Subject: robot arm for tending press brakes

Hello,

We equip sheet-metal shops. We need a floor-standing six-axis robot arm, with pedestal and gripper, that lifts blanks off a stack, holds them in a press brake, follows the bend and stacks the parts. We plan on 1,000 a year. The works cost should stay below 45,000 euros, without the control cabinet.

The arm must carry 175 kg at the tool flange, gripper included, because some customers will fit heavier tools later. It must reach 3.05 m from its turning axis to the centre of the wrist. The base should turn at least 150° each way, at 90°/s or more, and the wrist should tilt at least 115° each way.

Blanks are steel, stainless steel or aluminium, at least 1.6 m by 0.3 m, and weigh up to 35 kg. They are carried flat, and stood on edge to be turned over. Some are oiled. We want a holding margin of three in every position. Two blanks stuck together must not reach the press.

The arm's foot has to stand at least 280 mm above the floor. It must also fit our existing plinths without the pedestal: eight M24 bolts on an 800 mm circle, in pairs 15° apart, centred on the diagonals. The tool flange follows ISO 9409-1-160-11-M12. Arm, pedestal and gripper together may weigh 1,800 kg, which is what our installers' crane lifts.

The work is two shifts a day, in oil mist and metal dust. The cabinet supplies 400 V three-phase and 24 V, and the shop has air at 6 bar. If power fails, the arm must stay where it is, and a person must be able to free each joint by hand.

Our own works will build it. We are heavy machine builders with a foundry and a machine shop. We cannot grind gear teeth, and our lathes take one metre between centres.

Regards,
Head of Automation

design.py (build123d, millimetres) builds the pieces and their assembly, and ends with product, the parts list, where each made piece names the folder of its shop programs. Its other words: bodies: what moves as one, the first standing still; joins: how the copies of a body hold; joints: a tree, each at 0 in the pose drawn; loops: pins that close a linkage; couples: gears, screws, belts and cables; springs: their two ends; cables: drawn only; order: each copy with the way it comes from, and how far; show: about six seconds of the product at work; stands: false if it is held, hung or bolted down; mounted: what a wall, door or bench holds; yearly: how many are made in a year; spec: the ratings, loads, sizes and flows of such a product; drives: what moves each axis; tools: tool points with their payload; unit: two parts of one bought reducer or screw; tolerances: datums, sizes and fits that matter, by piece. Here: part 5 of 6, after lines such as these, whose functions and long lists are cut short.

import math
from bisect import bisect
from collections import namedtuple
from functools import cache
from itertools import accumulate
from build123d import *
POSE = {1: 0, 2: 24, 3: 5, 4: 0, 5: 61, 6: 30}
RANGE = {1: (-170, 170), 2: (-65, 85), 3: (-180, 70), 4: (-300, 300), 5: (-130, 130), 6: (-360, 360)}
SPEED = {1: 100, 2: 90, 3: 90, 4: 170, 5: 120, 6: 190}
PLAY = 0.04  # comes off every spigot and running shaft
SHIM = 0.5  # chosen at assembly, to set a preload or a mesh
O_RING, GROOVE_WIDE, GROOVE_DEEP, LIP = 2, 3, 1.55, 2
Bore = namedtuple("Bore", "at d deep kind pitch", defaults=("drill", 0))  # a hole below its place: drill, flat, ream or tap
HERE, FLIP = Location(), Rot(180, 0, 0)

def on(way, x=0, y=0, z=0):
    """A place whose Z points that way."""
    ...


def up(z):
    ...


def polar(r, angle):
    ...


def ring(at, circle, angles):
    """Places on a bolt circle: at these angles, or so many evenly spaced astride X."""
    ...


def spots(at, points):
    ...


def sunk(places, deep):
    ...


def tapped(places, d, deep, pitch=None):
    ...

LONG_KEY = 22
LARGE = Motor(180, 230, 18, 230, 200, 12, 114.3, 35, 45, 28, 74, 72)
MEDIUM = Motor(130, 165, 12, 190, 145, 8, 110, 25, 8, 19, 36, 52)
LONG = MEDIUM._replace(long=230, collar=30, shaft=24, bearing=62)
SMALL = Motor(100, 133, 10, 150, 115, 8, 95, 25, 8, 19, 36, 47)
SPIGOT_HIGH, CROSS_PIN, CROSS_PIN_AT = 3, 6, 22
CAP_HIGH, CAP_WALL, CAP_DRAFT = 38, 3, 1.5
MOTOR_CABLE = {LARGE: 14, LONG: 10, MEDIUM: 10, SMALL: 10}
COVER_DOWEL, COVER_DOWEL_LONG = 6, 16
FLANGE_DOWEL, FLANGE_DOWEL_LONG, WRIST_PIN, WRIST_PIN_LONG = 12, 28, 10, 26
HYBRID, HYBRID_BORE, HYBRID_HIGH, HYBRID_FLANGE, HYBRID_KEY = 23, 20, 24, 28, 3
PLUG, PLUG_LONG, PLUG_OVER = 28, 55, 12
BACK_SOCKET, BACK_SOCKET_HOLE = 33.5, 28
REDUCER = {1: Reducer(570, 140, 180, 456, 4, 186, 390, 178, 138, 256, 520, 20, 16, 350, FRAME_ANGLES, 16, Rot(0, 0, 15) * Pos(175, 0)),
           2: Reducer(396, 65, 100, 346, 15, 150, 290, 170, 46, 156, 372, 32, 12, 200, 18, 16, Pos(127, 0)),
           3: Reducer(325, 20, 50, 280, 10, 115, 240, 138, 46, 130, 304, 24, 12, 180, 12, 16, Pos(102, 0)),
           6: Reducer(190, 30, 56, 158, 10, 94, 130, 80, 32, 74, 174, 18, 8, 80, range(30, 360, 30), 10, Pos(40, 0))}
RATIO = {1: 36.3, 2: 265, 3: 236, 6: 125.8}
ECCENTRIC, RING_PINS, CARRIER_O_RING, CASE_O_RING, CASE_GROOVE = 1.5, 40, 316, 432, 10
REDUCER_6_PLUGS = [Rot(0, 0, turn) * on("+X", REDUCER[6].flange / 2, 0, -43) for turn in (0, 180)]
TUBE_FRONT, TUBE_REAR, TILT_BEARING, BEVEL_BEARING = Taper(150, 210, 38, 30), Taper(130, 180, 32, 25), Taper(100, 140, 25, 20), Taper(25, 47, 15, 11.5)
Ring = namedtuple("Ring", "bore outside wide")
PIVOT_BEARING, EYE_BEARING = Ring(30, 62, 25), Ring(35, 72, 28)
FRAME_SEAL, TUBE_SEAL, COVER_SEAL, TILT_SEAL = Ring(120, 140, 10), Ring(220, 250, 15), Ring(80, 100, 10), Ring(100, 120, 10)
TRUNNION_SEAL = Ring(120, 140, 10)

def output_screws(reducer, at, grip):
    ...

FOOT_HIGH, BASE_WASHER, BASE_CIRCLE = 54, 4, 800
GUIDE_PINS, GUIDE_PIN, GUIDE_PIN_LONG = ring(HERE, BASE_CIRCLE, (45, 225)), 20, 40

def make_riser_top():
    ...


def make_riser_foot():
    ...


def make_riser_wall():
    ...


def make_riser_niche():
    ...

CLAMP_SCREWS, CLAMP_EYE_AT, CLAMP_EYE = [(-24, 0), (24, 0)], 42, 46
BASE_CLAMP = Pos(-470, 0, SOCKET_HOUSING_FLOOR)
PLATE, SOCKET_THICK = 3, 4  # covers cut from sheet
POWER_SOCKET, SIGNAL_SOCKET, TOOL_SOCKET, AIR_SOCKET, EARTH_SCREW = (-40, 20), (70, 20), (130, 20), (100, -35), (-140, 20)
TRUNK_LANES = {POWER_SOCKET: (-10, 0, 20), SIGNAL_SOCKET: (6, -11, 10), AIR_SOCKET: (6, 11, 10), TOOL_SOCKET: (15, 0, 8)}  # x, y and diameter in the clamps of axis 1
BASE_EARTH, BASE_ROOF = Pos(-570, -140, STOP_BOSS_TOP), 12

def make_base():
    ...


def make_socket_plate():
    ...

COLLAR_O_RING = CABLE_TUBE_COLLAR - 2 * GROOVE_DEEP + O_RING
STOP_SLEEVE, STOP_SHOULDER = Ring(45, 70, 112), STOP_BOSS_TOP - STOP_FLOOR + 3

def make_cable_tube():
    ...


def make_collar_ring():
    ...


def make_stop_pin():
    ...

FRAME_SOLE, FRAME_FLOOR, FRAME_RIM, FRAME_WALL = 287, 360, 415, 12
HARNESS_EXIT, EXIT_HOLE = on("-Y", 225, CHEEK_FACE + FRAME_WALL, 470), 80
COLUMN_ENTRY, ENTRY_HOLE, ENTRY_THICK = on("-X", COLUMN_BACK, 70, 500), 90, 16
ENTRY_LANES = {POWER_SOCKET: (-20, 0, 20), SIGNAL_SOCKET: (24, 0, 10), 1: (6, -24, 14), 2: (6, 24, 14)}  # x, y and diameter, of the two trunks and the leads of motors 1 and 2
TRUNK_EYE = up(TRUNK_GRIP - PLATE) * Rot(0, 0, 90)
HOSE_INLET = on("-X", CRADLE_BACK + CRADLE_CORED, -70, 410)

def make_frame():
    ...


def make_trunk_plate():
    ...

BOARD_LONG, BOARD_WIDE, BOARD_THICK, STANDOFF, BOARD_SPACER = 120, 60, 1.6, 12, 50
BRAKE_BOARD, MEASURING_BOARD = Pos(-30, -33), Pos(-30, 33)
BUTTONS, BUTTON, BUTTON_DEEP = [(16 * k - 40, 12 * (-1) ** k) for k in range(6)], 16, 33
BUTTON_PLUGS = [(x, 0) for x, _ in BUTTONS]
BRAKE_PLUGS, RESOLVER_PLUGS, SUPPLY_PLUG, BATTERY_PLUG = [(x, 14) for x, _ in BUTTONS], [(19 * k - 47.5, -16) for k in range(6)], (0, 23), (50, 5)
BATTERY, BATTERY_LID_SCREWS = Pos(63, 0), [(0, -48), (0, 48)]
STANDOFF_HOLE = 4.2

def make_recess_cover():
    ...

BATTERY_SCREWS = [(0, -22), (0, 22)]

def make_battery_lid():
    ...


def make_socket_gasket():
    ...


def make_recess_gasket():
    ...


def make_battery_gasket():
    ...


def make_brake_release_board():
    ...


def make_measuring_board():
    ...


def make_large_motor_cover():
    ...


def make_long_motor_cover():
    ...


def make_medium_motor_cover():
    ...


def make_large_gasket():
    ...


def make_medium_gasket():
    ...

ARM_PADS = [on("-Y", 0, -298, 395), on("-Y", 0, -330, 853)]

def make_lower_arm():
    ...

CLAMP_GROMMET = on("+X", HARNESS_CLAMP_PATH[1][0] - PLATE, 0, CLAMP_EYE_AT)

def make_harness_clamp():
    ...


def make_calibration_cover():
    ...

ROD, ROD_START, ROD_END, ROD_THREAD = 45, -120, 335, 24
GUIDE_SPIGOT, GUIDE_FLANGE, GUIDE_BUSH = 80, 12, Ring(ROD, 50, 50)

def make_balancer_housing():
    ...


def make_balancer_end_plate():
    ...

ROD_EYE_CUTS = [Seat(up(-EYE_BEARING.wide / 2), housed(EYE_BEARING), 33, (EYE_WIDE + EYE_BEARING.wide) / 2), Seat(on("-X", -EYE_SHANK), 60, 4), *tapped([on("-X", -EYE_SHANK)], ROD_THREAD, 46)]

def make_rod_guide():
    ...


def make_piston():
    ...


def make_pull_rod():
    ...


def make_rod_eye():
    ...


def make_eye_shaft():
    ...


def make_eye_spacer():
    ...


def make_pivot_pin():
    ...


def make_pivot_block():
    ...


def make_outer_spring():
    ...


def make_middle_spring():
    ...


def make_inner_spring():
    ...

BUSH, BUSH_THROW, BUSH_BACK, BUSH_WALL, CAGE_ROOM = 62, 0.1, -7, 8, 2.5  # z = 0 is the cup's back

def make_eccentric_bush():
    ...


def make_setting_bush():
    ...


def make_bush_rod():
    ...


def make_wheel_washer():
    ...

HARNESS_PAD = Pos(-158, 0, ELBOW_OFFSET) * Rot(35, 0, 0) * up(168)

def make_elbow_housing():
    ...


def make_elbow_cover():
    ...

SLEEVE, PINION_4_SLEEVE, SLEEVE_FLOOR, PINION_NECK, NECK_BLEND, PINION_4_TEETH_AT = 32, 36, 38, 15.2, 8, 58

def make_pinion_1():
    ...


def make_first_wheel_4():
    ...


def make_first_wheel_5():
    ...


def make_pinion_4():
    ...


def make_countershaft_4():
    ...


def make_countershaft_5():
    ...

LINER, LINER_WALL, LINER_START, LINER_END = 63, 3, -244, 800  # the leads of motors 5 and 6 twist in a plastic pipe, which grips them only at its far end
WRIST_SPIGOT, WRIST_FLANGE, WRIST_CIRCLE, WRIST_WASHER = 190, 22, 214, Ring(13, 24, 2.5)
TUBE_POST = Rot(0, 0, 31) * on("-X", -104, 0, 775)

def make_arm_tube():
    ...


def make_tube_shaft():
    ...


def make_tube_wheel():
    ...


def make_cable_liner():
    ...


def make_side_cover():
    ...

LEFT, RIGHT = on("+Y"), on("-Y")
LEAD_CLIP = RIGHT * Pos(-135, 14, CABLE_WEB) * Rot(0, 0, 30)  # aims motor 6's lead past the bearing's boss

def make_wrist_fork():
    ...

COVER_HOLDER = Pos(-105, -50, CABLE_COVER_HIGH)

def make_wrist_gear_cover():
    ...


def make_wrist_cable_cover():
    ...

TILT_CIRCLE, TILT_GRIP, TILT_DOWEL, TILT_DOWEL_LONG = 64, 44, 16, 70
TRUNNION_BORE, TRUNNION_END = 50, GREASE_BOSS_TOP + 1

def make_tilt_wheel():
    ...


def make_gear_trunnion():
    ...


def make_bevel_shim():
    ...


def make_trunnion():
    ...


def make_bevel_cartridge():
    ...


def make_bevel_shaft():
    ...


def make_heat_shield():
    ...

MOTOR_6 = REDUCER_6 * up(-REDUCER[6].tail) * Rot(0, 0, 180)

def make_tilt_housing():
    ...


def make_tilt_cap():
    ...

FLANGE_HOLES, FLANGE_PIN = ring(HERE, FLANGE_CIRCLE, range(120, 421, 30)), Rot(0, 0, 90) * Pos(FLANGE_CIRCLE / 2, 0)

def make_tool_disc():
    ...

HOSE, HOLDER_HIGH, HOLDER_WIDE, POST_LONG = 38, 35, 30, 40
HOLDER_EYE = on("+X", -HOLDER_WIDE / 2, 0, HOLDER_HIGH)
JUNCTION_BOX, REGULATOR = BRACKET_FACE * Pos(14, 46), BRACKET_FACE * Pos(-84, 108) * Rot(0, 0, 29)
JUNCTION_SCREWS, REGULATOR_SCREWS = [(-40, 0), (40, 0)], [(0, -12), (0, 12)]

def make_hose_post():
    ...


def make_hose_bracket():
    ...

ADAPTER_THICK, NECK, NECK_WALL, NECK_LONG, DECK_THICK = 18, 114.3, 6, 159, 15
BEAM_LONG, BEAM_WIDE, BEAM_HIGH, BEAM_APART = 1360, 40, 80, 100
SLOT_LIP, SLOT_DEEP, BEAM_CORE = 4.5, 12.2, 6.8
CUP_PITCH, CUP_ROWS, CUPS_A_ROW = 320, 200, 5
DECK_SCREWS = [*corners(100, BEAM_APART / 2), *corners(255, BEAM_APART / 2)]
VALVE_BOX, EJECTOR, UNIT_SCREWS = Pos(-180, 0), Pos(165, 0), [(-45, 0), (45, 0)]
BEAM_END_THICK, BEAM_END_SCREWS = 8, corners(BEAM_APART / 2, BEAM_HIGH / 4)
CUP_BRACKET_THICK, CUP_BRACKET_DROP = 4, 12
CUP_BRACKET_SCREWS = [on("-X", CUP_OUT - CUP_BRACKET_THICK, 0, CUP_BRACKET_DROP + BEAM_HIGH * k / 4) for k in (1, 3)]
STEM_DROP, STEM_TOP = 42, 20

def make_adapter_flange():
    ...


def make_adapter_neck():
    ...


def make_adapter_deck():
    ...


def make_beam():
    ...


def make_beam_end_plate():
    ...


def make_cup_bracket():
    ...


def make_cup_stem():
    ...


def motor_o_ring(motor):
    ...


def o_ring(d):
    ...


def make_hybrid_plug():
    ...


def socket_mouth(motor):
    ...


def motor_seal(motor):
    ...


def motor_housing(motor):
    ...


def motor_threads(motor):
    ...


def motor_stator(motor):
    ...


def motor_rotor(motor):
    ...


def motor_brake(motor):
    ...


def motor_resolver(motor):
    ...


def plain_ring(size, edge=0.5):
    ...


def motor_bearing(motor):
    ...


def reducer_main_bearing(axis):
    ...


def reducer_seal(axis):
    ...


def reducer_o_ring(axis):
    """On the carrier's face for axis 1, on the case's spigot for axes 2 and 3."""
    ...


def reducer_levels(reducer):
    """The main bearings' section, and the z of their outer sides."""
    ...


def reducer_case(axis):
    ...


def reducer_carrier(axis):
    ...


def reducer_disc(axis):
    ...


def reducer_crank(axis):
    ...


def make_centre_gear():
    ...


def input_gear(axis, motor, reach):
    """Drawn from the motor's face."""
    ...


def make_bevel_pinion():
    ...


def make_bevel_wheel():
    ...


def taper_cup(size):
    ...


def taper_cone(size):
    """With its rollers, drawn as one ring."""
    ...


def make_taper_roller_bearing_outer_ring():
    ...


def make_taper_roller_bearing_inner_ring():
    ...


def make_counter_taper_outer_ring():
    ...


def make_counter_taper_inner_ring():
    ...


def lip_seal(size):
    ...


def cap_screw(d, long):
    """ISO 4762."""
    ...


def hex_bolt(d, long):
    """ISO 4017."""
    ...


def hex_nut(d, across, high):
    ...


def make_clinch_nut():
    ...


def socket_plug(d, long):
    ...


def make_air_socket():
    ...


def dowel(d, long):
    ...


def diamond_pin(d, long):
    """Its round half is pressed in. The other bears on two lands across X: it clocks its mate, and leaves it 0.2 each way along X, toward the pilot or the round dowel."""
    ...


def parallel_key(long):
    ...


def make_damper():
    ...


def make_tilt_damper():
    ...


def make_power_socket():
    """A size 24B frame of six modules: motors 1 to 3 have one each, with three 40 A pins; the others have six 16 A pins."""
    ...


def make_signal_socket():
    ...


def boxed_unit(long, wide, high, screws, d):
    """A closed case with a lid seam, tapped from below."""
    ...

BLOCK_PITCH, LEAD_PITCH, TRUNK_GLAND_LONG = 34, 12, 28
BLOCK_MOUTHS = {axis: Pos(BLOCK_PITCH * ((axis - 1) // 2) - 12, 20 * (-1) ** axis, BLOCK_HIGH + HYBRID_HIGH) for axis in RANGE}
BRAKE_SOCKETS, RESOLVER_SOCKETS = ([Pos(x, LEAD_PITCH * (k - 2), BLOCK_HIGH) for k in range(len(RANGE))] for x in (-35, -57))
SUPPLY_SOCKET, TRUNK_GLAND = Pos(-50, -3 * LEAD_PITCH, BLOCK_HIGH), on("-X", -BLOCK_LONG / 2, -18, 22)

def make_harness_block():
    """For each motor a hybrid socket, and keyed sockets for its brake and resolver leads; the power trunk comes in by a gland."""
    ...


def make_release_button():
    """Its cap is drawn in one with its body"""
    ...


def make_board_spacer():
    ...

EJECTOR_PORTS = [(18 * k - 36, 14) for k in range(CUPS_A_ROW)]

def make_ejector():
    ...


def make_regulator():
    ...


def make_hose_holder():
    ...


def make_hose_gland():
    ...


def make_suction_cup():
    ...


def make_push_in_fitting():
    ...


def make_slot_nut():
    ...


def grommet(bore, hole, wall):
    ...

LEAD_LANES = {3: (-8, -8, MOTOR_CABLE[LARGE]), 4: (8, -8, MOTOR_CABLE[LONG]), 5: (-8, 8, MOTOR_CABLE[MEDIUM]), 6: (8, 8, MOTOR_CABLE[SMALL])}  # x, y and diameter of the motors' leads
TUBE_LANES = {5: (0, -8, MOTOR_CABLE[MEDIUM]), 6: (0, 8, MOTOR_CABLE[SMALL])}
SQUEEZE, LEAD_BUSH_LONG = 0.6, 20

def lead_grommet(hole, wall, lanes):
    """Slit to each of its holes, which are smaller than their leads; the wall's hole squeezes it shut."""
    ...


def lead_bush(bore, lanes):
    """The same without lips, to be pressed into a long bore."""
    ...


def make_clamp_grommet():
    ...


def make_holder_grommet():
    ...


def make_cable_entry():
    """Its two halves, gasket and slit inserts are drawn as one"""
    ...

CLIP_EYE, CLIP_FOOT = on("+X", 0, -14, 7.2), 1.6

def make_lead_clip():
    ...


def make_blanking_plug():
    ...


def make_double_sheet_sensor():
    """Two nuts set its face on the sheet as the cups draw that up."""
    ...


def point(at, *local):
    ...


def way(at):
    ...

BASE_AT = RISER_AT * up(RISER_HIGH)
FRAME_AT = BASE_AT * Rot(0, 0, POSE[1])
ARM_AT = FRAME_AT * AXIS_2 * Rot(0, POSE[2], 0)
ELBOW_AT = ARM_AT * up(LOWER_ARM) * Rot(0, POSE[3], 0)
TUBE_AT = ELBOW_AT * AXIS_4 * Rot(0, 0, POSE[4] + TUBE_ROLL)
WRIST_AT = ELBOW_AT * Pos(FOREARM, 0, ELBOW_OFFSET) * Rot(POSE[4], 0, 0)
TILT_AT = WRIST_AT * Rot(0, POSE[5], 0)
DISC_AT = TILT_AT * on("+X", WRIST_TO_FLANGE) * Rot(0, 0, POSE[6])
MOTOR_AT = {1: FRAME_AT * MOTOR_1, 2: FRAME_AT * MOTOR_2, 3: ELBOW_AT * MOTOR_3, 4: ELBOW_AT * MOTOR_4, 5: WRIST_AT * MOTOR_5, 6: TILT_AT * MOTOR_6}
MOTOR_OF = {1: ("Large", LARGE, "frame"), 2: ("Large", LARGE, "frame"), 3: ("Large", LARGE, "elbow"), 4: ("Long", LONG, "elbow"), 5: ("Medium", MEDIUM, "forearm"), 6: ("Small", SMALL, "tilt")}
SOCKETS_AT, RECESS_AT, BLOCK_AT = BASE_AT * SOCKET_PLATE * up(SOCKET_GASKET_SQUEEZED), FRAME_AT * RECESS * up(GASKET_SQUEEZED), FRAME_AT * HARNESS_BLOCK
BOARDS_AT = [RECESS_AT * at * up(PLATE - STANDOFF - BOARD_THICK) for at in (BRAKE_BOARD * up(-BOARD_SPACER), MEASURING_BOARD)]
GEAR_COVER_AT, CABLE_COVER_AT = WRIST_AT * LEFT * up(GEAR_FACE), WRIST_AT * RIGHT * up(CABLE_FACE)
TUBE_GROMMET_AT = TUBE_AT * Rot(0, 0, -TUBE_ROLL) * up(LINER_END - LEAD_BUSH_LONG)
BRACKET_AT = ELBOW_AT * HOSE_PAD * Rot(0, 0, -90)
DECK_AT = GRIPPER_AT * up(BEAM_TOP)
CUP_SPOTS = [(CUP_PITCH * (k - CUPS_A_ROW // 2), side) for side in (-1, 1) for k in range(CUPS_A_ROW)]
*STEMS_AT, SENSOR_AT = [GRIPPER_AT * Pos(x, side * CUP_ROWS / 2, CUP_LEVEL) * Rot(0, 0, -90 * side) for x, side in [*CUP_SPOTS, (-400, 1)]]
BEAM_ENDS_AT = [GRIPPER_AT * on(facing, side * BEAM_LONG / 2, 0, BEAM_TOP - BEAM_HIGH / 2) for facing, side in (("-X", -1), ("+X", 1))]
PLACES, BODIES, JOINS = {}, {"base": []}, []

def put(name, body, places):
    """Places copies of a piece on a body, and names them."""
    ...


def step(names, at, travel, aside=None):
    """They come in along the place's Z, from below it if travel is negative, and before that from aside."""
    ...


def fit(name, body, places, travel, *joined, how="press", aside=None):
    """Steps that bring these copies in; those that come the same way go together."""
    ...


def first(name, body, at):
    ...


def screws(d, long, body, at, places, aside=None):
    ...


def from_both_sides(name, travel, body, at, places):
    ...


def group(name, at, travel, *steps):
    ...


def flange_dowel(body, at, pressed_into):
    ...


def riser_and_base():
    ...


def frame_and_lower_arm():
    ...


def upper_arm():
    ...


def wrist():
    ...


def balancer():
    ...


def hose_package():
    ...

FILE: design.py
def gripper():
    brackets = [*STEMS_AT, SENSOR_AT]
    heads = [at * hole for at in brackets for hole in CUP_BRACKET_SCREWS]
    nuts = sunk(heads, CUP_BRACKET_THICK + SLOT_LIP) + spots(DECK_AT * up(-SLOT_LIP), DECK_SCREWS)
    units = [DECK_AT * at for at in (VALVE_BOX, EJECTOR)]
    frame = [*first("Beam", "tool", [DECK_AT * Pos(0, side * BEAM_APART / 2, -BEAM_HIGH / 2) for side in (-1, 1)]), step(put("Slot nut", "tool", nuts), BEAM_ENDS_AT[1], BEAM_LONG),
             *fit("Beam end plate", "tool", BEAM_ENDS_AT, 20), *screws(8, 25, "tool", HERE, [hole for at in BEAM_ENDS_AT for hole in spots(at * up(BEAM_END_THICK), BEAM_END_SCREWS)]),
             *fit("Cup bracket", "tool", brackets, -100), *screws(8, 14, "tool", HERE, heads), *fit("Cup stem", "tool", STEMS_AT, -30),
             *group("sensor", SENSOR_AT, -40, *first("Double sheet sensor", "tool", SENSOR_AT), *fit("Thin nut", "tool", SENSOR_AT * FLIP, -45)),
             *fit("Thin nut", "tool", sunk(brackets, -CUP_BRACKET_THICK), 120), *fit("Suction cup", "tool", sunk(STEMS_AT, STEM_DROP), -15), *fit("Tube fitting", "tool", sunk(STEMS_AT, -STEM_TOP), 100)]
    return [*flange_dowel("tool", DISC_AT * FLANGE_PIN, "Tool disc-1"),
            *group("adapter", DISC_AT, 30, *first("Adapter flange", "tool", DISC_AT), *fit("Adapter neck", "tool", DISC_AT * up(ADAPTER_THICK), 20, "Adapter flange-1", how="weld"),  # TIG fillets
                   *fit("Adapter deck", "tool", DECK_AT, -20, "Adapter neck-1", how="weld")),
            *screws(12, 35, "tool", DISC_AT * up(ADAPTER_THICK), FLANGE_HOLES), *fit("Valve box", "tool", units[0] * up(DECK_THICK), 10), *fit("Ejector", "tool", units[1] * up(DECK_THICK), 10),
            *screws(8, 25, "tool", HERE, [hole for at in units for hole in spots(at * FLIP, UNIT_SCREWS)]),
            *group("suction frame", DECK_AT, -100, *frame), *from_both_sides("Screw M8x25", 27, "tool", DECK_AT, spots(up(DECK_THICK), DECK_SCREWS))]


ORDER = [*riser_and_base(), *frame_and_lower_arm(), *upper_arm(), *wrist(), *balancer(), *hose_package(), *gripper()]


# ---------------------------------------------------------------- cables and hoses

TRUNK_ARCHES = {POWER_SOCKET: (0, 70), SIGNAL_SOCKET: (-25, 56), AIR_SOCKET: (100, 36), TOOL_SOCKET: (78, 29)}  # heading from the grommet's X, and radius
SERVICE_LOOP = 44  # radius of the spare turn that lets motor 5 be plugged in while the wrist stands off the tube
TILT_BEND = 32  # radius of motor 6's lead inside the tilt housing
TILT_LOOP = [(160, 97, 139), (130, 89, 139), (90, 92, 138), (45, 95, 138), (0, 95, 138), (-45, 95, 138), (-90, 95, 138), (-120, 97, 144), (-144, 90, 156), (-163, 69, 163), (-175, 46, 163), (-184, 22, 154), (-190, 6, 137)]  # angle about axis 5, radius and level of motor 6's lead under the cable cover


def along(body, at, *points):
    return [(body, Vector(point(at, *p))) for p in points]


def cable(d, finish, *stretches):
    """A stop is a body and a point; its heading follows from its neighbours, unless it gives its own."""
    stops = [stop for stretch in stretches for stop in stretch]
    legs = [b[1] - a[1] for a, b in zip(stops, stops[1:])]
    ways = [heading.normalized() for heading in (legs[0], *(a / a.length ** 2 + b / b.length ** 2 for a, b in zip(legs, legs[1:])), legs[-1])]
    return {"d": d, "finish": finish, "through": [[body, [round(v, 1) for v in at], [round(v, 3) for v in (own[0] if own else heading)]] for (body, at, *own), heading in zip(stops, ways)]}


def from_plug(body, mouth, out=15):
    return along(body, mouth * up(PLUG_LONG - PLUG_OVER), (0, 0, 0), (0, 0, out))


def into_motor(axis, out=15):
    _, motor, body = MOTOR_OF[axis]
    return from_plug(body, MOTOR_AT[axis] * socket_mouth(motor), out)[::-1]


def from_block(axis):
    return from_plug("frame", BLOCK_AT * BLOCK_MOUTHS[axis], 5)


def from_socket(at):
    return along("frame", BLOCK_AT * at, (0, 0, 0), (0, 0, 45))


def through(body, at, lane, *levels):
    """A straight run along the place's Z."""
    return along(body, at, *((*lane[:2], z) for z in levels))


def to_board(board, plug):
    return along("frame", BOARDS_AT[board], (*plug, -40), (*plug, 0))


def up_the_base(socket):
    """Clamped in the base and at the trunk plate, a line twists all the way up axis 1; it is not tied in between."""
    lane = TRUNK_LANES[socket]
    side, lift, _ = lane
    return [*along("base", SOCKETS_AT, (*socket, -12), (*socket, -30)), *through("base", BASE_AT * BASE_CLAMP * CLAMP_GROMMET, lane, -30, -4, 15, 30),
            *along("base", BASE_AT, (-330, side, 47 + lift), (-240, side, 46 + lift), (-100, side, 46 + lift), (-28 - 0.7 * lift, side, 74 + 0.7 * lift), (-lift, side, 150)),
            *along("base", BASE_AT, (-lift, side, 190)), *through("frame", FRAME_AT * TRUNK_EYE, lane, -30, -4, 15), *over_the_plate(socket)]


def over_the_plate(socket):
    """A half circle from the trunk grommet, after which the line runs down again."""
    heading, radius = TRUNK_ARCHES[socket]
    at = FRAME_AT * TRUNK_EYE * Pos(*TRUNK_LANES[socket][:2], 25) * Rot(0, 0, heading) * on("-Y", radius)
    return along("frame", at, *(polar(radius, angle) for angle in range(180, -1, -30)), (radius, -radius / 2))


def column_entry(line):
    return through("frame", FRAME_AT * COLUMN_ENTRY, ENTRY_LANES[line], ENTRY_THICK + 10, ENTRY_THICK + 2, -8, -16)


def into_hose(side):
    return along("frame", FRAME_AT, (2 * side - 68, 2.5 * side + 6, 560), (side - 92, 1.5 * side - 24, 480), (-142, side - 58, 428)) + along("frame", FRAME_AT * HOSE_INLET, (side, 0, -70), (side, 0, -45), (side, 0, 20))


def shoulder_loop(a=0, b=0):
    return [*through("frame", FRAME_AT * HARNESS_EXIT, (a, b), 24, 40), *along("frame", FRAME_AT, (235 + a, -190, 458 + b), (250 + a, -300 + b, 510 + b)),
            *along("lower arm", ARM_AT, (a, -315 + b, -150), (a, -262 + b, -40 - b), (a, -205 + b, 110))]


def elbow_loop(a=0, b=0):
    return [*along("lower arm", ARM_AT, (a, -280 + b, 1010), (a, -335 + b, 1085 + b), (a, -362 + b, 1170)),
            *along("elbow", ELBOW_AT, (a, -345 + b, 140), (32 + a, -304 + b, 236 - b), (26 + a, -214, 342 - b), (-30 + a / 2, -150 + a, 372 - b)),
            *through("elbow", ELBOW_AT * HARNESS_PAD * HOLDER_EYE, (a, -b), HOLDER_WIDE + 22, HOLDER_WIDE + 12)]


def up_the_arm(axis):
    """Four cables side by side, from the block through the lower arm and a loop for axis 3 to the holder on the elbow."""
    a, b, _ = LEAD_LANES[axis]
    return [*from_block(axis), *along("frame", FRAME_AT, (315 + b, 142 + b, 495 - 2 * a), (232 + a, 70, 468 + b)), *through("frame", FRAME_AT * HARNESS_EXIT, (a, b), -30, -4), *shoulder_loop(a, b),
            *along("lower arm", ARM_AT, (a, -230 + b, 335), (a, -230 + b, 365), (a, -230 + b, 430), (a, -262 + b, 795), (a, -262 + b, 825), (a, -262 + b, 890)),
            *elbow_loop(a, b), *through("elbow", ELBOW_AT * HARNESS_PAD * HOLDER_EYE, (a, -b), -4, -14)]


def into_tube(axis):
    z = TUBE_LANES[axis][1]
    return [*along("elbow", ELBOW_AT, (-265 + z, -100 + z, 340), (-318 + z, -45, 265), (-280, -5, 205 + z), (-200, 0, 200 + z)),
            *through("forearm", TUBE_GROMMET_AT, TUBE_LANES[axis], -4, LEAD_BUSH_LONG + 4)]


def service_loop():
    return along("forearm", TUBE_GROMMET_AT * on("-Y", -12, -10, 112), *((*polar(SERVICE_LOOP, angle), 16 - angle / 20) for angle in range(0, 361, 45)))


def tilt_loop():
    """Greased, and held only by the clip and the trunnion's insert, it winds and twists with axis 5 like a clock spring."""
    return along("forearm", WRIST_AT * RIGHT, *((*polar(radius, angle), level) for angle, radius, level in TILT_LOOP))


def beside_motor_6():
    """From the trunnion's insert a quarter circle leads along the motor, and a second one into its plug."""
    x, y, _ = (MOTOR_6 * socket_mouth(SMALL) * up(PLUG_LONG - PLUG_OVER)).position
    middles = [Pos(-TILT_BEND, y - 2 * TILT_BEND), Pos(x + TILT_BEND, y) * FLIP * Rot(0, 0, 90)]
    places = [TILT_AT * middle * Rot(0, 0, angle) * on("+Y", TILT_BEND) for middle in middles for angle in range(0, 91, 30)]
    return [("tilt", at.position, Vector(way(at))) for at in places]


def motor_cable(axis, *stretches):
    return cable(MOTOR_CABLE[MOTOR_OF[axis][1]], "black rubber", *stretches)


def wiring():
    earth_pin = along("base", SOCKETS_AT, (-88, 20, -40), (-85, 20, -12))
    return [
        cable(20, "black rubber", up_the_base(POWER_SOCKET), along("frame", FRAME_AT, (1, 110, 630), (6, 76, 590), (19, 55, 545), (47, 50, 512)), column_entry(POWER_SOCKET), through("frame", BLOCK_AT * TRUNK_GLAND, (0, 0), TRUNK_GLAND_LONG + 8, TRUNK_GLAND_LONG, 6)),
        cable(10, "grey plastic", up_the_base(SIGNAL_SOCKET), along("frame", FRAME_AT, (52, 108, 620), (42, 106, 550), (54, 98, 513)), column_entry(SIGNAL_SOCKET), to_board(1, SUPPLY_PLUG)),
        cable(10, "blue plastic", up_the_base(AIR_SOCKET), into_hose(-6)), cable(8, "grey plastic", up_the_base(TOOL_SOCKET), into_hose(6)),
        cable(5, "green plastic", along("base", SOCKETS_AT, (*EARTH_SCREW, -8), (-132, 20, -40)), earth_pin),
        cable(5, "green plastic", along("base", BASE_AT * BASE_EARTH, (0, 0, -20), (10, 25, -85)), earth_pin),
        *(cable(1.6, f"{colour} plastic", along("frame", RECESS_AT * BATTERY * Pos(0, pole), (0, 20, -33), (-22, 26, -55)), along("frame", BOARDS_AT[1] * Pos(0, pole), (*BATTERY_PLUG, -25), (*BATTERY_PLUG, 0)))
          for colour, pole in (("red", -1), ("black", 1))),
        cable(6, "grey plastic", from_socket(SUPPLY_SOCKET), to_board(0, SUPPLY_PLUG)),
        *(cable(3, "black plastic", along("frame", RECESS_AT * BRAKE_BOARD * up(PLATE - BUTTON_DEEP), (*button, 0), (*button, -3)), along("frame", BOARDS_AT[0], (*plug, 5), (*plug, BOARD_THICK)))
          for button, plug in zip(BUTTONS, BUTTON_PLUGS)),
        *(cable(4, "red plastic", from_socket(at), to_board(0, plug)) for at, plug in zip(BRAKE_SOCKETS, BRAKE_PLUGS)),
        *(cable(5, "grey plastic", from_socket(at), to_board(1, plug)) for at, plug in zip(RESOLVER_SOCKETS, RESOLVER_PLUGS)),
        motor_cable(1, from_block(1), along("frame", FRAME_AT, (291, 150, 533), (227, 143, 528)), column_entry(1)[::-1],
                    along("frame", FRAME_AT, (21, 92, 553), (28, 142, 657), (74, 228, 711), (72, 291, 670), (35, 275, 605)), into_motor(1)),
        motor_cable(2, from_block(2), along("frame", FRAME_AT, (303, 150, 451), (241, 152, 443)), column_entry(2)[::-1],
                    along("frame", FRAME_AT, (18, 114, 472), (39, 240, 497), (98, 334, 589), (84, 325, 721), (116, 313, 769)), into_motor(2)),
        *(cable(HOSE, "black plastic", loop()) for loop in (shoulder_loop, elbow_loop)),  # braided sleeves round the leads of motors 3 to 6
        motor_cable(3, up_the_arm(3), along("elbow", ELBOW_AT, (-245, -85, 385), (-245, 15, 400), (-160, 85, 385), (-80, 180, 325), (-18, 298, 255)), into_motor(3)),
        motor_cable(4, up_the_arm(4), along("elbow", ELBOW_AT, (-280, -85, 355), (-400, -50, 230), (-458, -22, 95), (-470, 25, 48)), into_motor(4)),
        motor_cable(5, up_the_arm(5), into_tube(5), service_loop(), into_motor(5)),
        motor_cable(6, up_the_arm(6), into_tube(6), along("forearm", WRIST_AT, (-700, -30, 0), (-580, -72, 0), (-520, -76, 0), (-365, -78, 0), (-260, -90, -3), (-195, -115, -9), (-160, -136, -9)),
                    through("forearm", WRIST_AT * LEAD_CLIP * CLIP_EYE, (0, 0), -8, 8), tilt_loop(),
                    along("tilt", TILT_AT, (0, -118, 0), (0, -98, 0)), beside_motor_6())]

def hoses():
    held, box = POST_LONG + HOLDER_HIGH, BRACKET_AT * JUNCTION_BOX
    tubes = []
    for (x, side), (port, high) in zip(CUP_SPOTS, EJECTOR_PORTS * 2):
        start, lane = EJECTOR.position.X + port, side * (92 + abs(x) / 40)
        toward = math.copysign(1, x - start)
        tubes.append(cable(8, "red plastic" if x > 0 else "white plastic", along("tool", DECK_AT, (start, side * 38, DECK_THICK + high), (start + toward * 15, side * 80, 24), (start + toward * 60, lane, -12),
                                                                                (x - toward * 35, lane, -14), (x, side * CUP_ROWS / 2, -40), (x, side * CUP_ROWS / 2, -66))))
    return [cable(HOSE, "black plastic", along("frame", FRAME_AT * HOSE_INLET, (0, 0, 15), (0, 0, 55)), along("frame", FRAME_AT, (-438, -108, 398), (-480, -265, 365), (-370, -372, 362), (-186, -368, 378), (55, -355, 420), (225, -368, 510)),
                  along("lower arm", ARM_AT, (55, -366, -110), (35, -358, 55), (-5, -360, 205)), *(along("lower arm", ARM_AT * pad, (0, -20, held), (0, 20, held)) for pad in ARM_PADS),
                  along("lower arm", ARM_AT, (-80, -425, 1045), (-55, -420, 1185)), along("elbow", ELBOW_AT, (-70, -335, 125), (-65, -185, 265)), along("elbow", box, (-110, -34, 35), (-55, -11, 35))),
            cable(HOSE, "black plastic", along("elbow", box, (55, 0, 35), (85, 15, 30)), along("elbow", ELBOW_AT, (250, -85, 450), (345, -80, 490), (504, -70, 503), (623, -70, 451), (700, -105, 380)),
                  along("forearm", WRIST_AT, (-885, -156, 98), (-895, -168, -10)), along("forearm", TUBE_AT * TUBE_POST, (0, 20, held), (0, -20, held)),
                  along("forearm", WRIST_AT, (-680, -170, -79), (-545, -170, -80), (-460, -178, -58), (-270, -195, -54)), along("forearm", CABLE_COVER_AT * COVER_HOLDER, (-20, 0, HOLDER_HIGH), (30, 0, HOLDER_HIGH))),
            cable(22, "black plastic", along("forearm", CABLE_COVER_AT * COVER_HOLDER, (0, 0, HOLDER_HIGH), (30, 0, HOLDER_HIGH)),
                  along("tool", DECK_AT, (-298, 0, 206), (-398, 0, 106), (-490, 0, 25), (-480, 0, -45), (-390, 0, -40), (-310, 0, 34), (-250, 0, 40))),
            cable(24, "black plastic", along("elbow", box, (55, -14, 55)), along("elbow", ELBOW_AT, (235, -70, 360), (345, -60, 388), (500, -70, 410), (625, -90, 408), (700, -105, 380))),
            cable(24, "black plastic", along("elbow", box, (-55, 12, 55), (-133, 27, 80)), along("elbow", ELBOW_AT, (-125, -172, 293), (-65, -190, 212), (130, -200, 235), (250, -170, 275)), along("elbow", box, (95, -15, 60), (55, -12, 55))),
            cable(6, "black rubber", along("tool", SENSOR_AT, (0, 0, 30), (0, 0, 80)), along("tool", DECK_AT * VALVE_BOX, (-150, 40, 35), (-70, 0, 35))),
            cable(8, "white plastic", along("elbow", box, (-30, 30, 20), (-30, 60, 20)), along("elbow", BRACKET_AT * REGULATOR, (42, 0, 20), (20, 0, 20))),
            cable(8, "white plastic", along("elbow", BRACKET_AT * REGULATOR, (-20, 0, 20), (-44, 0, 40), (-20, 0, 62)), along("elbow", box, (-55, 58, 60), (-44, 30, 55))),
            *(cable(d, finish, along("tool", DECK_AT, (-110, side * 20, 45), (-70, side * 45, 45), (0, side * 70, 45), (62, side * 42, 52), (97, side * 12, 60)))
              for d, finish, side in ((10, "white plastic", 1), (6, "grey plastic", -1))), *tubes]


# ---------------------------------------------------------------- what the pieces are

WHITE, IRON, STEEL, GEAR_STEEL, LIGHT, WROUGHT = "#e6e9ea paint", "ductile iron", "mild steel S235", "case-hardening steel 16MnCr5", "aluminium A356", "aluminium 6061-T6"
RELEASE_BUTTON = "sealed panel push button 16 mm, IP67, momentary changeover, flush, 3 A"


def thread(hole, male=False):
    return {"male": male, "d": hole.d, "pitch": hole.pitch, "from": point(hole.at), "to": point(hole.at, 0, 0, -hole.deep)}


def threads(cuts):
    return [thread(cut) for cut in cuts if isinstance(cut, Bore) and cut.kind == "tap"]


def stud(d, top, long, pitch=None):
    return [thread(*tapped([up(top)], d, long, pitch), male=True)]


def socket_threads(mouths, male=True):
    return [thread(hole, male) for hole in tapped(mouths, HYBRID, PLUG_OVER, 1)]


def made(name, material, finish, threaded=None):
    return {name: {"folder": name.lower().replace(" ", "_"), "material": material, "finish": finish, **({"threads": threaded} if threaded else {})}}


def bought(name, sold_as, material, finish, grams, threaded=None):
    return {name: {"bought": sold_as, "material": material, "finish": finish, "grams": grams, **({"threads": threaded} if threaded else {})}}


def motor_pieces(size, motor, rating, brake, grams):
    sold_as = f"AC servo motor {motor.size} mm flange, 400 V {rating}, 4500 rpm at most, with oil-tight shaft seal, 24 V brake of {brake} N m, resolver, PTC and M23 hybrid socket"
    parts = [("housing", "aluminium", WHITE, 0.24, threads(motor_threads(motor)) + socket_threads([socket_mouth(motor)])), ("stator", "electrical steel and copper", "copper", 0.4, None),
             ("rotor", "steel", "ground steel", 0.2, threads(tapped([up(motor.shaft_long)], 8, 22)) if motor is LARGE else None),
             ("brake", "steel", "blackened steel", 0.12, None), ("resolver", "steel", "zinc steel", 120 / grams, None), ("bearing", "bearing steel 100Cr6", "ground steel", 0.015, None),
             ("seal", "rubber FKM", "black rubber", 10 / grams, None)]
    return {name: entry for part, material, finish, share, holes in parts for name, entry in bought(f"{size} motor {part}", sold_as, material, finish, round(share * grams), holes).items()}


def reducer_pieces(axis, rated, grams, gear_grams):
    r = REDUCER[axis]
    sold_as = f"{'hollow ' * (axis == 1)}cycloidal reducer {r.flange} mm, ratio {RATIO[axis]}, {rated} N m, with main bearings, seals and input gear"
    parts = [("case", WHITE, 0.37, threads(tapped(ring(on("-Z", z=-r.tail), SMALL.circle, 4), SMALL.screw, 12) + tapped(REDUCER_6_PLUGS, 10, 10, 1)) if axis == 6 else None), ("main bearing", "ground steel", 0.02, None),
             ("carrier", WHITE, 0.32, threads(tapped(output_screws(r, HERE, 0), r.out_screw, -reducer_levels(r)[1] - 1))), ("disc", "ground steel", 0.07, None), ("crank", "blackened steel", 0.03, None),
             ("centre gear" if axis == 1 else "input gear", "ground steel", gear_grams / grams, None)]
    steel = {name: entry for part, finish, share, holes in parts for name, entry in bought(f"Reducer {axis} {part}", sold_as, "hardened steel", finish, round(share * grams), holes).items()}
    o_rings = bought(f"Reducer {axis} O-ring", sold_as, "rubber NBR", "black rubber", 4) if axis != 6 else {}
    if axis == 1:
        o_rings |= bought("Reducer 1 case O-ring", sold_as, "rubber NBR", "black rubber", 5)
    return {**steel, **o_rings, **bought(f"Reducer {axis} seal", sold_as, "rubber FKM", "black rubber", round(r.carrier / 5))}


def taper_pieces(name, number, size, grams):
    sold_as = f"taper roller bearing {number}, {size.bore} x {size.outside} x {size.wide}"
    return {**bought(f"{name} outer ring", sold_as, "bearing steel 100Cr6", "ground steel", round(0.35 * grams)), **bought(f"{name} inner ring", sold_as, "bearing steel 100Cr6", "ground steel", round(0.65 * grams))}


def seal_piece(name, size, grams):
    return bought(name, "rotary shaft seal {} x {} x {}, type A, nbr".format(*size), "rubber NBR", "black rubber", grams)


def diamond_piece(name, d, long, grams):
    return bought(name, f"diamond locating pin {d} m6 x {long}, head {d - PLAY:g}, hardened and ground", "hardened steel", "ground steel", grams)


def running(size):
    """A bearing drawn as one ring, with its own play on a shaft of nominal size."""
    return plain_ring(size._replace(bore=size.bore + PLAY / 2))


def hinge(name, fixed, moves, at, axis=None):
    limits = {"range": [end - POSE[axis] for end in RANGE[axis]]} if axis else {}
    return {"name": name, "type": "hinge", "on": fixed, "moves": moves, "at": point(at), "axis": way(at), **limits}


def drive(axis, copy, rated, peak):
    size = MOTOR_OF[axis][0]
    return {"joint": f"axis {axis}", "by": [f"{size} motor housing-{copy}", f"{size} motor rotor-{copy}"], "rated": rated, "peak": peak, "speed": SPEED[axis], "brake": True}


def gear_pair(follows, driven_by, pinion, wheel, between, sense):
    return {"follows": follows, "drive": driven_by, "ratio": sense * wheel.teeth / pinion.teeth, "between": between}


def move(seconds, *angles):
    return {"move": {f"axis {axis}": angle - POSE[axis] for axis, angle in enumerate(angles, 1)}, "seconds": seconds}


def copies(name, piece):
    return [at * piece for at in PLACES[name]]


if __name__ == "__main__":
    assembly = Compound(children=[
        *copies("Riser foot", make_riser_foot()),  # Riser foot
        *copies("Riser niche", make_riser_niche()),  # Riser niche
        *copies("Riser wall", make_riser_wall()),  # Riser wall
        *copies("Riser top", make_riser_top()),  # Riser top
        *copies("Levelling screw", hex_bolt(20, 50)),  # Levelling screw
        *copies("Guide pin", dowel(GUIDE_PIN, GUIDE_PIN_LONG)),  # Guide pin
        *copies("Base", make_base()),  # Base
        *copies("Base washer", plain_ring(Ring(25, 44, BASE_WASHER), 0)),  # Base washer
        *copies("Base bolt", hex_bolt(24, 100)),  # Base bolt
        *copies("Cable tube", make_cable_tube()),  # Cable tube
        *copies("Collar O-ring", o_ring(COLLAR_O_RING)),  # Collar O-ring
        *copies("Collar ring", make_collar_ring()),  # Collar ring
        *copies("Earth nut", hex_nut(6, 10, 5.2)),  # Earth nut
        *copies("Stop pin", make_stop_pin()),  # Stop pin
        *copies("Stop sleeve", plain_ring(STOP_SLEEVE, 2)),  # Stop sleeve
        *copies("Trunk grommet", lead_grommet(CLAMP_EYE, PLATE, TRUNK_LANES.values())),  # Trunk grommet
        *copies("Socket gasket", make_socket_gasket()),  # Socket gasket
        *copies("Socket plate", make_socket_plate()),  # Socket plate
        *copies("Air socket", make_air_socket()),  # Air socket
        *copies("Thin nut", hex_nut(16, 24, 8)),  # Thin nut
        *copies("Power socket", make_power_socket()),  # Power socket
        *copies("Signal socket", make_signal_socket()),  # Signal socket
        *copies("Reducer 1 O-ring", reducer_o_ring(1)),  # Reducer 1 O-ring
        *copies("Reducer 1 case O-ring", o_ring(CASE_O_RING)),  # Reducer 1 case O-ring
        *copies("Reducer 1 case", reducer_case(1)),  # Reducer 1 case
        *copies("Reducer 1 main bearing", reducer_main_bearing(1)),  # Reducer 1 main bearing
        *copies("Reducer 1 seal", reducer_seal(1)),  # Reducer 1 seal
        *copies("Reducer 1 carrier", reducer_carrier(1)),  # Reducer 1 carrier
        *copies("Reducer 1 disc", reducer_disc(1)),  # Reducer 1 disc
        *copies("Reducer 1 crank", reducer_crank(1)),  # Reducer 1 crank
        *copies("Reducer 1 centre gear", make_centre_gear()),  # Reducer 1 centre gear
        *copies("Frame", make_frame()),  # Frame
        *copies("Frame seal", lip_seal(FRAME_SEAL)),  # Frame seal
        *copies("Trunk plate", make_trunk_plate()),  # Trunk plate
        *copies("Cable entry", make_cable_entry()),  # Cable entry
        *copies("Blanking plug", make_blanking_plug()),  # Blanking plug
        *copies("Oil plug", socket_plug(16, 10)),  # Oil plug
        *copies("Damper", make_damper()),  # Damper
        *copies("Large motor rotor", motor_rotor(LARGE)),  # Large motor rotor
        *copies("Large motor housing", motor_housing(LARGE)),  # Large motor housing
        *copies("Large motor stator", motor_stator(LARGE)),  # Large motor stator
        *copies("Large motor brake", motor_brake(LARGE)),  # Large motor brake
        *copies("Large motor resolver", motor_resolver(LARGE)),  # Large motor resolver
        *copies("Large motor bearing", motor_bearing(LARGE)),  # Large motor bearing
        *copies("Large motor seal", motor_seal(LARGE)),  # Large motor seal
        *copies("Large O-ring", o_ring(motor_o_ring(LARGE))),  # Large O-ring
        *copies("Long key", parallel_key(LONG_KEY)),  # Long key
        *copies("Pinion 1", make_pinion_1()),  # Pinion 1
        *copies("End washer", plain_ring(Ring(8.4, 36, 3), 0)),  # End washer
        *copies("Large gasket", make_large_gasket()),  # Large gasket
        *copies("Large motor cover", make_large_motor_cover()),  # Large motor cover
        *copies("Hybrid plug", make_hybrid_plug()),  # Hybrid plug
        *copies("Reducer 2 O-ring", reducer_o_ring(2)),  # Reducer 2 O-ring
        *copies("Reducer 2 case", reducer_case(2)),  # Reducer 2 case
        *copies("Reducer 2 main bearing", reducer_main_bearing(2)),  # Reducer 2 main bearing
        *copies("Reducer 2 seal", reducer_seal(2)),  # Reducer 2 seal
        *copies("Reducer 2 carrier", reducer_carrier(2)),  # Reducer 2 carrier
        *copies("Reducer 2 disc", reducer_disc(2)),  # Reducer 2 disc
        *copies("Reducer 2 crank", reducer_crank(2)),  # Reducer 2 crank
        *copies("Reducer 2 input gear", input_gear(2, LARGE, 120)),  # Reducer 2 input gear
        *copies("Hose gland", make_hose_gland()),  # Hose gland
        *copies("Frame grommet", lead_grommet(EXIT_HOLE, FRAME_WALL, LEAD_LANES.values())),  # Frame grommet
        *copies("Harness block", make_harness_block()),  # Harness block
        *copies("Recess gasket", make_recess_gasket()),  # Recess gasket
        *copies("Recess cover", make_recess_cover()),  # Recess cover
        *copies("Standoff", plain_ring(Ring(3, STANDOFF_HOLE, STANDOFF), 0)),  # Standoff
        *copies("Release button", make_release_button()),  # Release button
        *copies("Release button nut", hex_nut(BUTTON, 18, 3)),  # Release button nut
        *copies("Board spacer", make_board_spacer()),  # Board spacer
        *copies("Brake release board", make_brake_release_board()),  # Brake release board
        *copies("Measuring board", make_measuring_board()),  # Measuring board
        *copies("Battery gasket", make_battery_gasket()),  # Battery gasket
        *copies("Battery lid", make_battery_lid()),  # Battery lid
        *copies("Battery", boxed_unit(38, 66, 36, BATTERY_SCREWS, 4)),  # Battery
        *copies("Lower arm", make_lower_arm()),  # Lower arm
        *copies("Harness clamp", make_harness_clamp()),  # Harness clamp
        *copies("Clinch nut", make_clinch_nut()),  # Clinch nut
        *copies("Clamp grommet", make_clamp_grommet()),  # Clamp grommet
        *copies("Calibration cover", make_calibration_cover()),  # Calibration cover
        *copies("Elbow housing", make_elbow_housing()),  # Elbow housing
        *copies("Reducer 3 O-ring", reducer_o_ring(3)),  # Reducer 3 O-ring
        *copies("Reducer 3 case", reducer_case(3)),  # Reducer 3 case
        *copies("Reducer 3 main bearing", reducer_main_bearing(3)),  # Reducer 3 main bearing
        *copies("Reducer 3 seal", reducer_seal(3)),  # Reducer 3 seal
        *copies("Reducer 3 carrier", reducer_carrier(3)),  # Reducer 3 carrier
        *copies("Reducer 3 disc", reducer_disc(3)),  # Reducer 3 disc
        *copies("Reducer 3 crank", reducer_crank(3)),  # Reducer 3 crank
        *copies("Reducer 3 input gear", input_gear(3, LARGE, 235)),  # Reducer 3 input gear
        *copies("Tube front bearing outer ring", taper_cup(TUBE_FRONT)),  # Tube front bearing outer ring
        *copies("Tube rear bearing outer ring", taper_cup(TUBE_REAR)),  # Tube rear bearing outer ring
        *copies("Tube seal", lip_seal(TUBE_SEAL)),  # Tube seal
        *copies("Arm tube", make_arm_tube()),  # Arm tube
        *copies("Tube shaft", make_tube_shaft()),  # Tube shaft
        *copies("Tube front bearing inner ring", taper_cone(TUBE_FRONT)),  # Tube front bearing inner ring
        *copies("Tube rear bearing inner ring", taper_cone(TUBE_REAR)),  # Tube rear bearing inner ring
        *copies("Tube shim", plain_ring(Ring(130.2, 160, SHIM), 0)),  # Tube shim
        *copies("Tube wheel", make_tube_wheel()),  # Tube wheel
        *copies("Eccentric bush", make_eccentric_bush()),  # Eccentric bush
        *copies("Setting bush", make_setting_bush()),  # Setting bush
        *copies("Bush O-ring", o_ring(BUSH - 2 * GROOVE_DEEP + O_RING)),  # Bush O-ring
        *copies("Bush rod", make_bush_rod()),  # Bush rod
        *copies("Wheel washer", make_wheel_washer()),  # Wheel washer
        *copies("Countershaft bearing outer ring", make_counter_taper_outer_ring()),  # Countershaft bearing outer ring
        *copies("Countershaft bearing inner ring", make_counter_taper_inner_ring()),  # Countershaft bearing inner ring
        *copies("Countershaft shim", plain_ring(Ring(25.1, 35, SHIM), 0)),  # Countershaft shim
        *copies("Countershaft 4", make_countershaft_4()),  # Countershaft 4
        *copies("First wheel 4", make_first_wheel_4()),  # First wheel 4
        *copies("Cover dowel", dowel(COVER_DOWEL, COVER_DOWEL_LONG)),  # Cover dowel
        *copies("Cover diamond pin", diamond_pin(COVER_DOWEL, COVER_DOWEL_LONG)),  # Cover diamond pin
        *copies("Elbow cover", make_elbow_cover()),  # Elbow cover
        *copies("Cover seal", lip_seal(COVER_SEAL)),  # Cover seal
        *copies("Cable liner", make_cable_liner()),  # Cable liner
        *copies("Tube grommet", lead_bush(LINER - 2 * LINER_WALL, TUBE_LANES.values())),  # Tube grommet
        *copies("Long motor rotor", motor_rotor(LONG)),  # Long motor rotor
        *copies("Long motor housing", motor_housing(LONG)),  # Long motor housing
        *copies("Long motor stator", motor_stator(LONG)),  # Long motor stator
        *copies("Long motor brake", motor_brake(LONG)),  # Long motor brake
        *copies("Long motor resolver", motor_resolver(LONG)),  # Long motor resolver
        *copies("Long motor bearing", motor_bearing(LONG)),  # Long motor bearing
        *copies("Long motor seal", motor_seal(LONG)),  # Long motor seal
        *copies("Long motor cover", make_long_motor_cover()),  # Long motor cover
        *copies("Long cross pin", dowel(CROSS_PIN, PINION_4_SLEEVE)),  # Long cross pin
        *copies("Medium motor rotor", motor_rotor(MEDIUM)),  # Medium motor rotor
        *copies("Medium motor housing", motor_housing(MEDIUM)),  # Medium motor housing
        *copies("Medium motor stator", motor_stator(MEDIUM)),  # Medium motor stator
        *copies("Medium motor brake", motor_brake(MEDIUM)),  # Medium motor brake
        *copies("Medium motor resolver", motor_resolver(MEDIUM)),  # Medium motor resolver
        *copies("Medium motor bearing", motor_bearing(MEDIUM)),  # Medium motor bearing
        *copies("Medium motor seal", motor_seal(MEDIUM)),  # Medium motor seal
        *copies("Medium O-ring", o_ring(motor_o_ring(MEDIUM))),  # Medium O-ring
        *copies("Pinion 4", make_pinion_4()),  # Pinion 4
        *copies("Cross pin", dowel(CROSS_PIN, 28)),  # Cross pin
        *copies("Medium gasket", make_medium_gasket()),  # Medium gasket
        *copies("Medium motor cover", make_medium_motor_cover()),  # Medium motor cover
        *copies("Medium grommet", grommet(HYBRID - SQUEEZE, BACK_SOCKET_HOLE, CAP_WALL)),  # Medium grommet
        *copies("Side cover", make_side_cover()),  # Side cover
        *copies("Bevel pinion", make_bevel_pinion()),  # Bevel pinion
        *copies("Heat shield", make_heat_shield()),  # Heat shield
        *copies("Tilt housing", make_tilt_housing()),  # Tilt housing
        *copies("Reducer 6 case", reducer_case(6)),  # Reducer 6 case
        *copies("Reducer 6 main bearing", reducer_main_bearing(6)),  # Reducer 6 main bearing
        *copies("Reducer 6 seal", reducer_seal(6)),  # Reducer 6 seal
        *copies("Reducer 6 carrier", reducer_carrier(6)),  # Reducer 6 carrier
        *copies("Reducer 6 disc", reducer_disc(6)),  # Reducer 6 disc
        *copies("Reducer 6 crank", reducer_crank(6)),  # Reducer 6 crank
        *copies("Small motor rotor", motor_rotor(SMALL)),  # Small motor rotor
        *copies("Small motor housing", motor_housing(SMALL)),  # Small motor housing
        *copies("Small motor stator", motor_stator(SMALL)),  # Small motor stator
        *copies("Small motor brake", motor_brake(SMALL)),  # Small motor brake
        *copies("Small motor resolver", motor_resolver(SMALL)),  # Small motor resolver
        *copies("Small motor bearing", motor_bearing(SMALL)),  # Small motor bearing
        *copies("Small motor seal", motor_seal(SMALL)),  # Small motor seal
        *copies("Small O-ring", o_ring(motor_o_ring(SMALL))),  # Small O-ring
        *copies("Reducer 6 input gear", input_gear(6, SMALL, 50)),  # Reducer 6 input gear
        *copies("Tilt cap", make_tilt_cap()),  # Tilt cap
        *copies("Small oil plug", socket_plug(10, 8)),  # Small oil plug
        *copies("Tool disc", make_tool_disc()),  # Tool disc
        *copies("Bevel cartridge", make_bevel_cartridge()),  # Bevel cartridge
        *copies("Bevel bearing outer ring", make_taper_roller_bearing_outer_ring()),  # Bevel bearing outer ring
        *copies("Bevel shaft", make_bevel_shaft()),  # Bevel shaft
        *copies("Bevel bearing inner ring", make_taper_roller_bearing_inner_ring()),  # Bevel bearing inner ring
        *copies("Bevel wheel", make_bevel_wheel()),  # Bevel wheel
        *copies("End shim", plain_ring(Ring(8.1, 14, 2 * SHIM), 0)),  # End shim
        *copies("Wrist fork", make_wrist_fork()),  # Wrist fork
        *copies("Tilt damper", make_tilt_damper()),  # Tilt damper
        *copies("Tilt seal", lip_seal(TILT_SEAL)),  # Tilt seal
        *copies("Tilt bearing outer ring", taper_cup(TILT_BEARING)),  # Tilt bearing outer ring
        *copies("Gear trunnion", make_gear_trunnion()),  # Gear trunnion
        *copies("Tilt bearing inner ring", taper_cone(TILT_BEARING)),  # Tilt bearing inner ring
        *copies("Tilt shim", plain_ring(Ring(100.2, 120, SHIM), 0)),  # Tilt shim
        *copies("Trunnion", make_trunnion()),  # Trunnion
        *copies("Trunnion seal", lip_seal(TRUNNION_SEAL)),  # Trunnion seal
        *copies("Trunnion grommet", lead_bush(TRUNNION_BORE, [(0, 0, MOTOR_CABLE[SMALL])])),  # Trunnion grommet
        *copies("Lead clip", make_lead_clip()),  # Lead clip
        *copies("Tilt wheel", make_tilt_wheel()),  # Tilt wheel
        *copies("Tilt dowel", dowel(TILT_DOWEL, TILT_DOWEL_LONG)),  # Tilt dowel
        *copies("Bevel shim", make_bevel_shim()),  # Bevel shim
        *copies("Countershaft 5", make_countershaft_5()),  # Countershaft 5
        *copies("First wheel 5", make_first_wheel_5()),  # First wheel 5
        *copies("Wrist gear cover", make_wrist_gear_cover()),  # Wrist gear cover
        *copies("Wrist cable cover", make_wrist_cable_cover()),  # Wrist cable cover
        *copies("Wrist dowel", diamond_pin(WRIST_PIN, WRIST_PIN_LONG)),  # Wrist dowel
        *copies("Wrist washer", plain_ring(WRIST_WASHER, 0)),  # Wrist washer
        *copies("Balancer housing", make_balancer_housing()),  # Balancer housing
        *copies("Pivot pin", make_pivot_pin()),  # Pivot pin
        *copies("Rod guide", make_rod_guide()),  # Rod guide
        *copies("Guide bush", plain_ring(GUIDE_BUSH)),  # Guide bush
        *copies("Outer spring", make_outer_spring()),  # Outer spring
        *copies("Middle spring", make_middle_spring()),  # Middle spring
        *copies("Inner spring", make_inner_spring()),  # Inner spring
        *copies("Pull rod", make_pull_rod()),  # Pull rod
        *copies("Piston", make_piston()),  # Piston
        *copies("Balancer end plate", make_balancer_end_plate()),  # Balancer end plate
        *copies("Jack hole plug", socket_plug(12, 12)),  # Jack hole plug
        *copies("Rod eye", make_rod_eye()),  # Rod eye
        *copies("Eye bearing", running(EYE_BEARING)),  # Eye bearing
        *copies("Eye spacer", make_eye_spacer()),  # Eye spacer
        *copies("Pivot block", make_pivot_block()),  # Pivot block
        *copies("Pivot bearing", running(PIVOT_BEARING)),  # Pivot bearing
        *copies("Eye shaft", make_eye_shaft()),  # Eye shaft
        *copies("Hose post", make_hose_post()),  # Hose post
        *copies("Hose holder", make_hose_holder()),  # Hose holder
        *copies("Holder grommet", make_holder_grommet()),  # Holder grommet
        *copies("Hose bracket", make_hose_bracket()),  # Hose bracket
        *copies("Junction box", boxed_unit(110, 60, 70, JUNCTION_SCREWS, 6)),  # Junction box
        *copies("Air regulator", make_regulator()),  # Air regulator
        *copies("Beam", make_beam()),  # Beam
        *copies("Slot nut", make_slot_nut()),  # Slot nut
        *copies("Beam end plate", make_beam_end_plate()),  # Beam end plate
        *copies("Cup bracket", make_cup_bracket()),  # Cup bracket
        *copies("Cup stem", make_cup_stem()),  # Cup stem
        *copies("Double sheet sensor", make_double_sheet_sensor()),  # Double sheet sensor
        *copies("Suction cup", make_suction_cup()),  # Suction cup
        *copies("Tube fitting", make_push_in_fitting()),  # Tube fitting
        *copies("Flange dowel", diamond_pin(FLANGE_DOWEL, FLANGE_DOWEL_LONG)),  # Flange dowel
        *copies("Adapter flange", make_adapter_flange()),  # Adapter flange
        *copies("Adapter neck", make_adapter_neck()),  # Adapter neck
        *copies("Adapter deck", make_adapter_deck()),  # Adapter deck
        *copies("Valve box", boxed_unit(140, 80, 60, UNIT_SCREWS, 8)),  # Valve box
        *copies("Ejector", make_ejector()),  # Ejector
        *copies("Screw M3x6", cap_screw(3, 6)),  # Screw M3x6
        *copies("Screw M3x8", cap_screw(3, 8)),  # Screw M3x8
        *copies("Screw M4x6", cap_screw(4, 6)),  # Screw M4x6
        *copies("Screw M4x10", cap_screw(4, 10)),  # Screw M4x10
        *copies("Screw M5x10", cap_screw(5, 10)),  # Screw M5x10
        *copies("Screw M5x50", cap_screw(5, 50)),  # Screw M5x50
        *copies("Screw M6x12", cap_screw(6, 12)),  # Screw M6x12
        *copies("Screw M6x14", cap_screw(6, 14)),  # Screw M6x14
        *copies("Screw M6x16", cap_screw(6, 16)),  # Screw M6x16
        *copies("Screw M6x20", cap_screw(6, 20)),  # Screw M6x20
        *copies("Screw M6x25", cap_screw(6, 25)),  # Screw M6x25
        *copies("Screw M6x35", cap_screw(6, 35)),  # Screw M6x35
        *copies("Screw M6x60", cap_screw(6, 60)),  # Screw M6x60
        *copies("Screw M6x90", cap_screw(6, 90)),  # Screw M6x90
        *copies("Screw M8x14", cap_screw(8, 14)),  # Screw M8x14
        *copies("Screw M8x16", cap_screw(8, 16)),  # Screw M8x16
        *copies("Screw M8x20", cap_screw(8, 20)),  # Screw M8x20
        *copies("Screw M8x25", cap_screw(8, 25)),  # Screw M8x25
        *copies("Screw M8x40", cap_screw(8, 40)),  # Screw M8x40
        *copies("Screw M8x55", cap_screw(8, 55)),  # Screw M8x55
        *copies("Screw M10x25", cap_screw(10, 25)),  # Screw M10x25
        *copies("Screw M10x45", cap_screw(10, 45)),  # Screw M10x45
        *copies("Screw M12x35", cap_screw(12, 35)),  # Screw M12x35
        *copies("Screw M12x50", cap_screw(12, 50)),  # Screw M12x50
        *copies("Screw M12x55", cap_screw(12, 55)),  # Screw M12x55
        *copies("Screw M12x60", cap_screw(12, 60)),  # Screw M12x60
        *copies("Screw M16x25", cap_screw(16, 25)),  # Screw M16x25
        *copies("Screw M16x55", cap_screw(16, 55)),  # Screw M16x55
        *copies("Screw M16x60", cap_screw(16, 60)),  # Screw M16x60
        *copies("Screw M16x100", cap_screw(16, 100)),  # Screw M16x100
        *copies("Screw M20x60", cap_screw(20, 60)),  # Screw M20x60
    ])

product = {
    "name": "Six-axis arm for press brake tending, 175 kg at 3.05 m, with riser and suction gripper",
    "yearly": 1000,
    "pieces": {
        **made("Riser foot", STEEL, WHITE), **made("Riser top", STEEL, WHITE), **made("Riser wall", STEEL, WHITE), **made("Riser niche", STEEL, WHITE),
        **made("Base", IRON, WHITE), **made("Socket plate", STEEL, WHITE), **made("Cable tube", "steel C45", "blackened steel"), **made("Collar ring", STEEL, "blackened steel"),
        **made("Stop pin", "steel C45", "zinc steel"), **made("Frame", IRON, WHITE), **made("Recess cover", STEEL, WHITE),
        **made("Battery lid", STEEL, WHITE), **made("Brake release board", "FR4", "green plastic"), **made("Measuring board", "FR4", "green plastic"),
        **made("Large motor cover", "aluminium A380", WHITE), **made("Medium motor cover", "aluminium A380", WHITE), **made("Large gasket", "rubber", "black rubber"), **made("Medium gasket", "rubber", "black rubber"),
        **made("Trunk plate", STEEL, "zinc steel"), **made("Pinion 1", GEAR_STEEL, "ground steel"), **made("Lower arm", IRON, WHITE, threads(tapped(ARM_PADS, 12, 20))),
        **made("Harness clamp", STEEL, "zinc steel"), **made("Calibration cover", "aluminium 5052-H32", "black paint"),
        **made("Balancer housing", IRON, WHITE), **made("Balancer end plate", STEEL, WHITE), **made("Rod guide", "steel C45", WHITE), **made("Piston", IRON, "blackened steel"),

        **made("Pull rod", "alloy steel 42CrMo4", "chrome", stud(ROD_THREAD, ROD_END + 38, 32)), **made("Rod eye", IRON, WHITE, threads(ROD_EYE_CUTS)),
        **made("Eye shaft", "alloy steel 42CrMo4", "blackened steel"), **made("Eye spacer", "steel C45", "blackened steel"), **made("Pivot pin", GEAR_STEEL, "ground steel"),
        **made("Pivot block", IRON, WHITE), **made("Outer spring", "spring steel", "blackened steel"), **made("Middle spring", "spring steel", "blackened steel"), **made("Inner spring", "spring steel", "blackened steel"),
        **made("Elbow housing", IRON, WHITE), **made("Elbow cover", LIGHT, WHITE), **made("Pinion 4", GEAR_STEEL, "ground steel"),
        **made("First wheel 4", GEAR_STEEL, "ground steel"), **made("Countershaft 4", GEAR_STEEL, "ground steel"), **made("Tube wheel", GEAR_STEEL, "ground steel"),
        **made("Tube shaft", IRON, "cast iron"), **made("Arm tube", LIGHT, WHITE, threads(tapped([TUBE_POST], 12, 18))), **made("Side cover", "aluminium 5052-H32", "black paint"),
        **made("Wrist fork", LIGHT, WHITE), **made("Wrist gear cover", LIGHT, WHITE), **made("Wrist cable cover", LIGHT, "#ebe9e0 paint"),
        **made("Bevel cartridge", "steel C45", "steel"), **made("Bevel shim", "brass C260", "brass"), **made("Bevel shaft", GEAR_STEEL, "ground steel"), **made("First wheel 5", GEAR_STEEL, "ground steel"),
        **made("Countershaft 5", GEAR_STEEL, "ground steel"), **made("Tilt wheel", GEAR_STEEL, "ground steel"),
        **made("Gear trunnion", "alloy steel 42CrMo4", "blackened steel"), **made("Trunnion", "alloy steel 42CrMo4", "blackened steel"),
        **made("Heat shield", "stainless steel 304", "stainless steel"), **made("Tilt housing", IRON, WHITE), **made("Tilt cap", LIGHT, WHITE),
        **made("Tool disc", "alloy steel 42CrMo4", "blackened steel"), **made("Hose post", "free-cutting steel 11SMnPb30", "blackened steel", stud(12, -3, 13)),
        **made("Hose bracket", STEEL, "zinc steel"), **made("Adapter flange", WROUGHT, WHITE), **made("Adapter neck", WROUGHT, WHITE), **made("Adapter deck", WROUGHT, WHITE),
        **made("Beam", "aluminium 6063-T6", "anodised aluminium"), **made("Beam end plate", WROUGHT, WHITE), **made("Cup bracket", STEEL, WHITE),
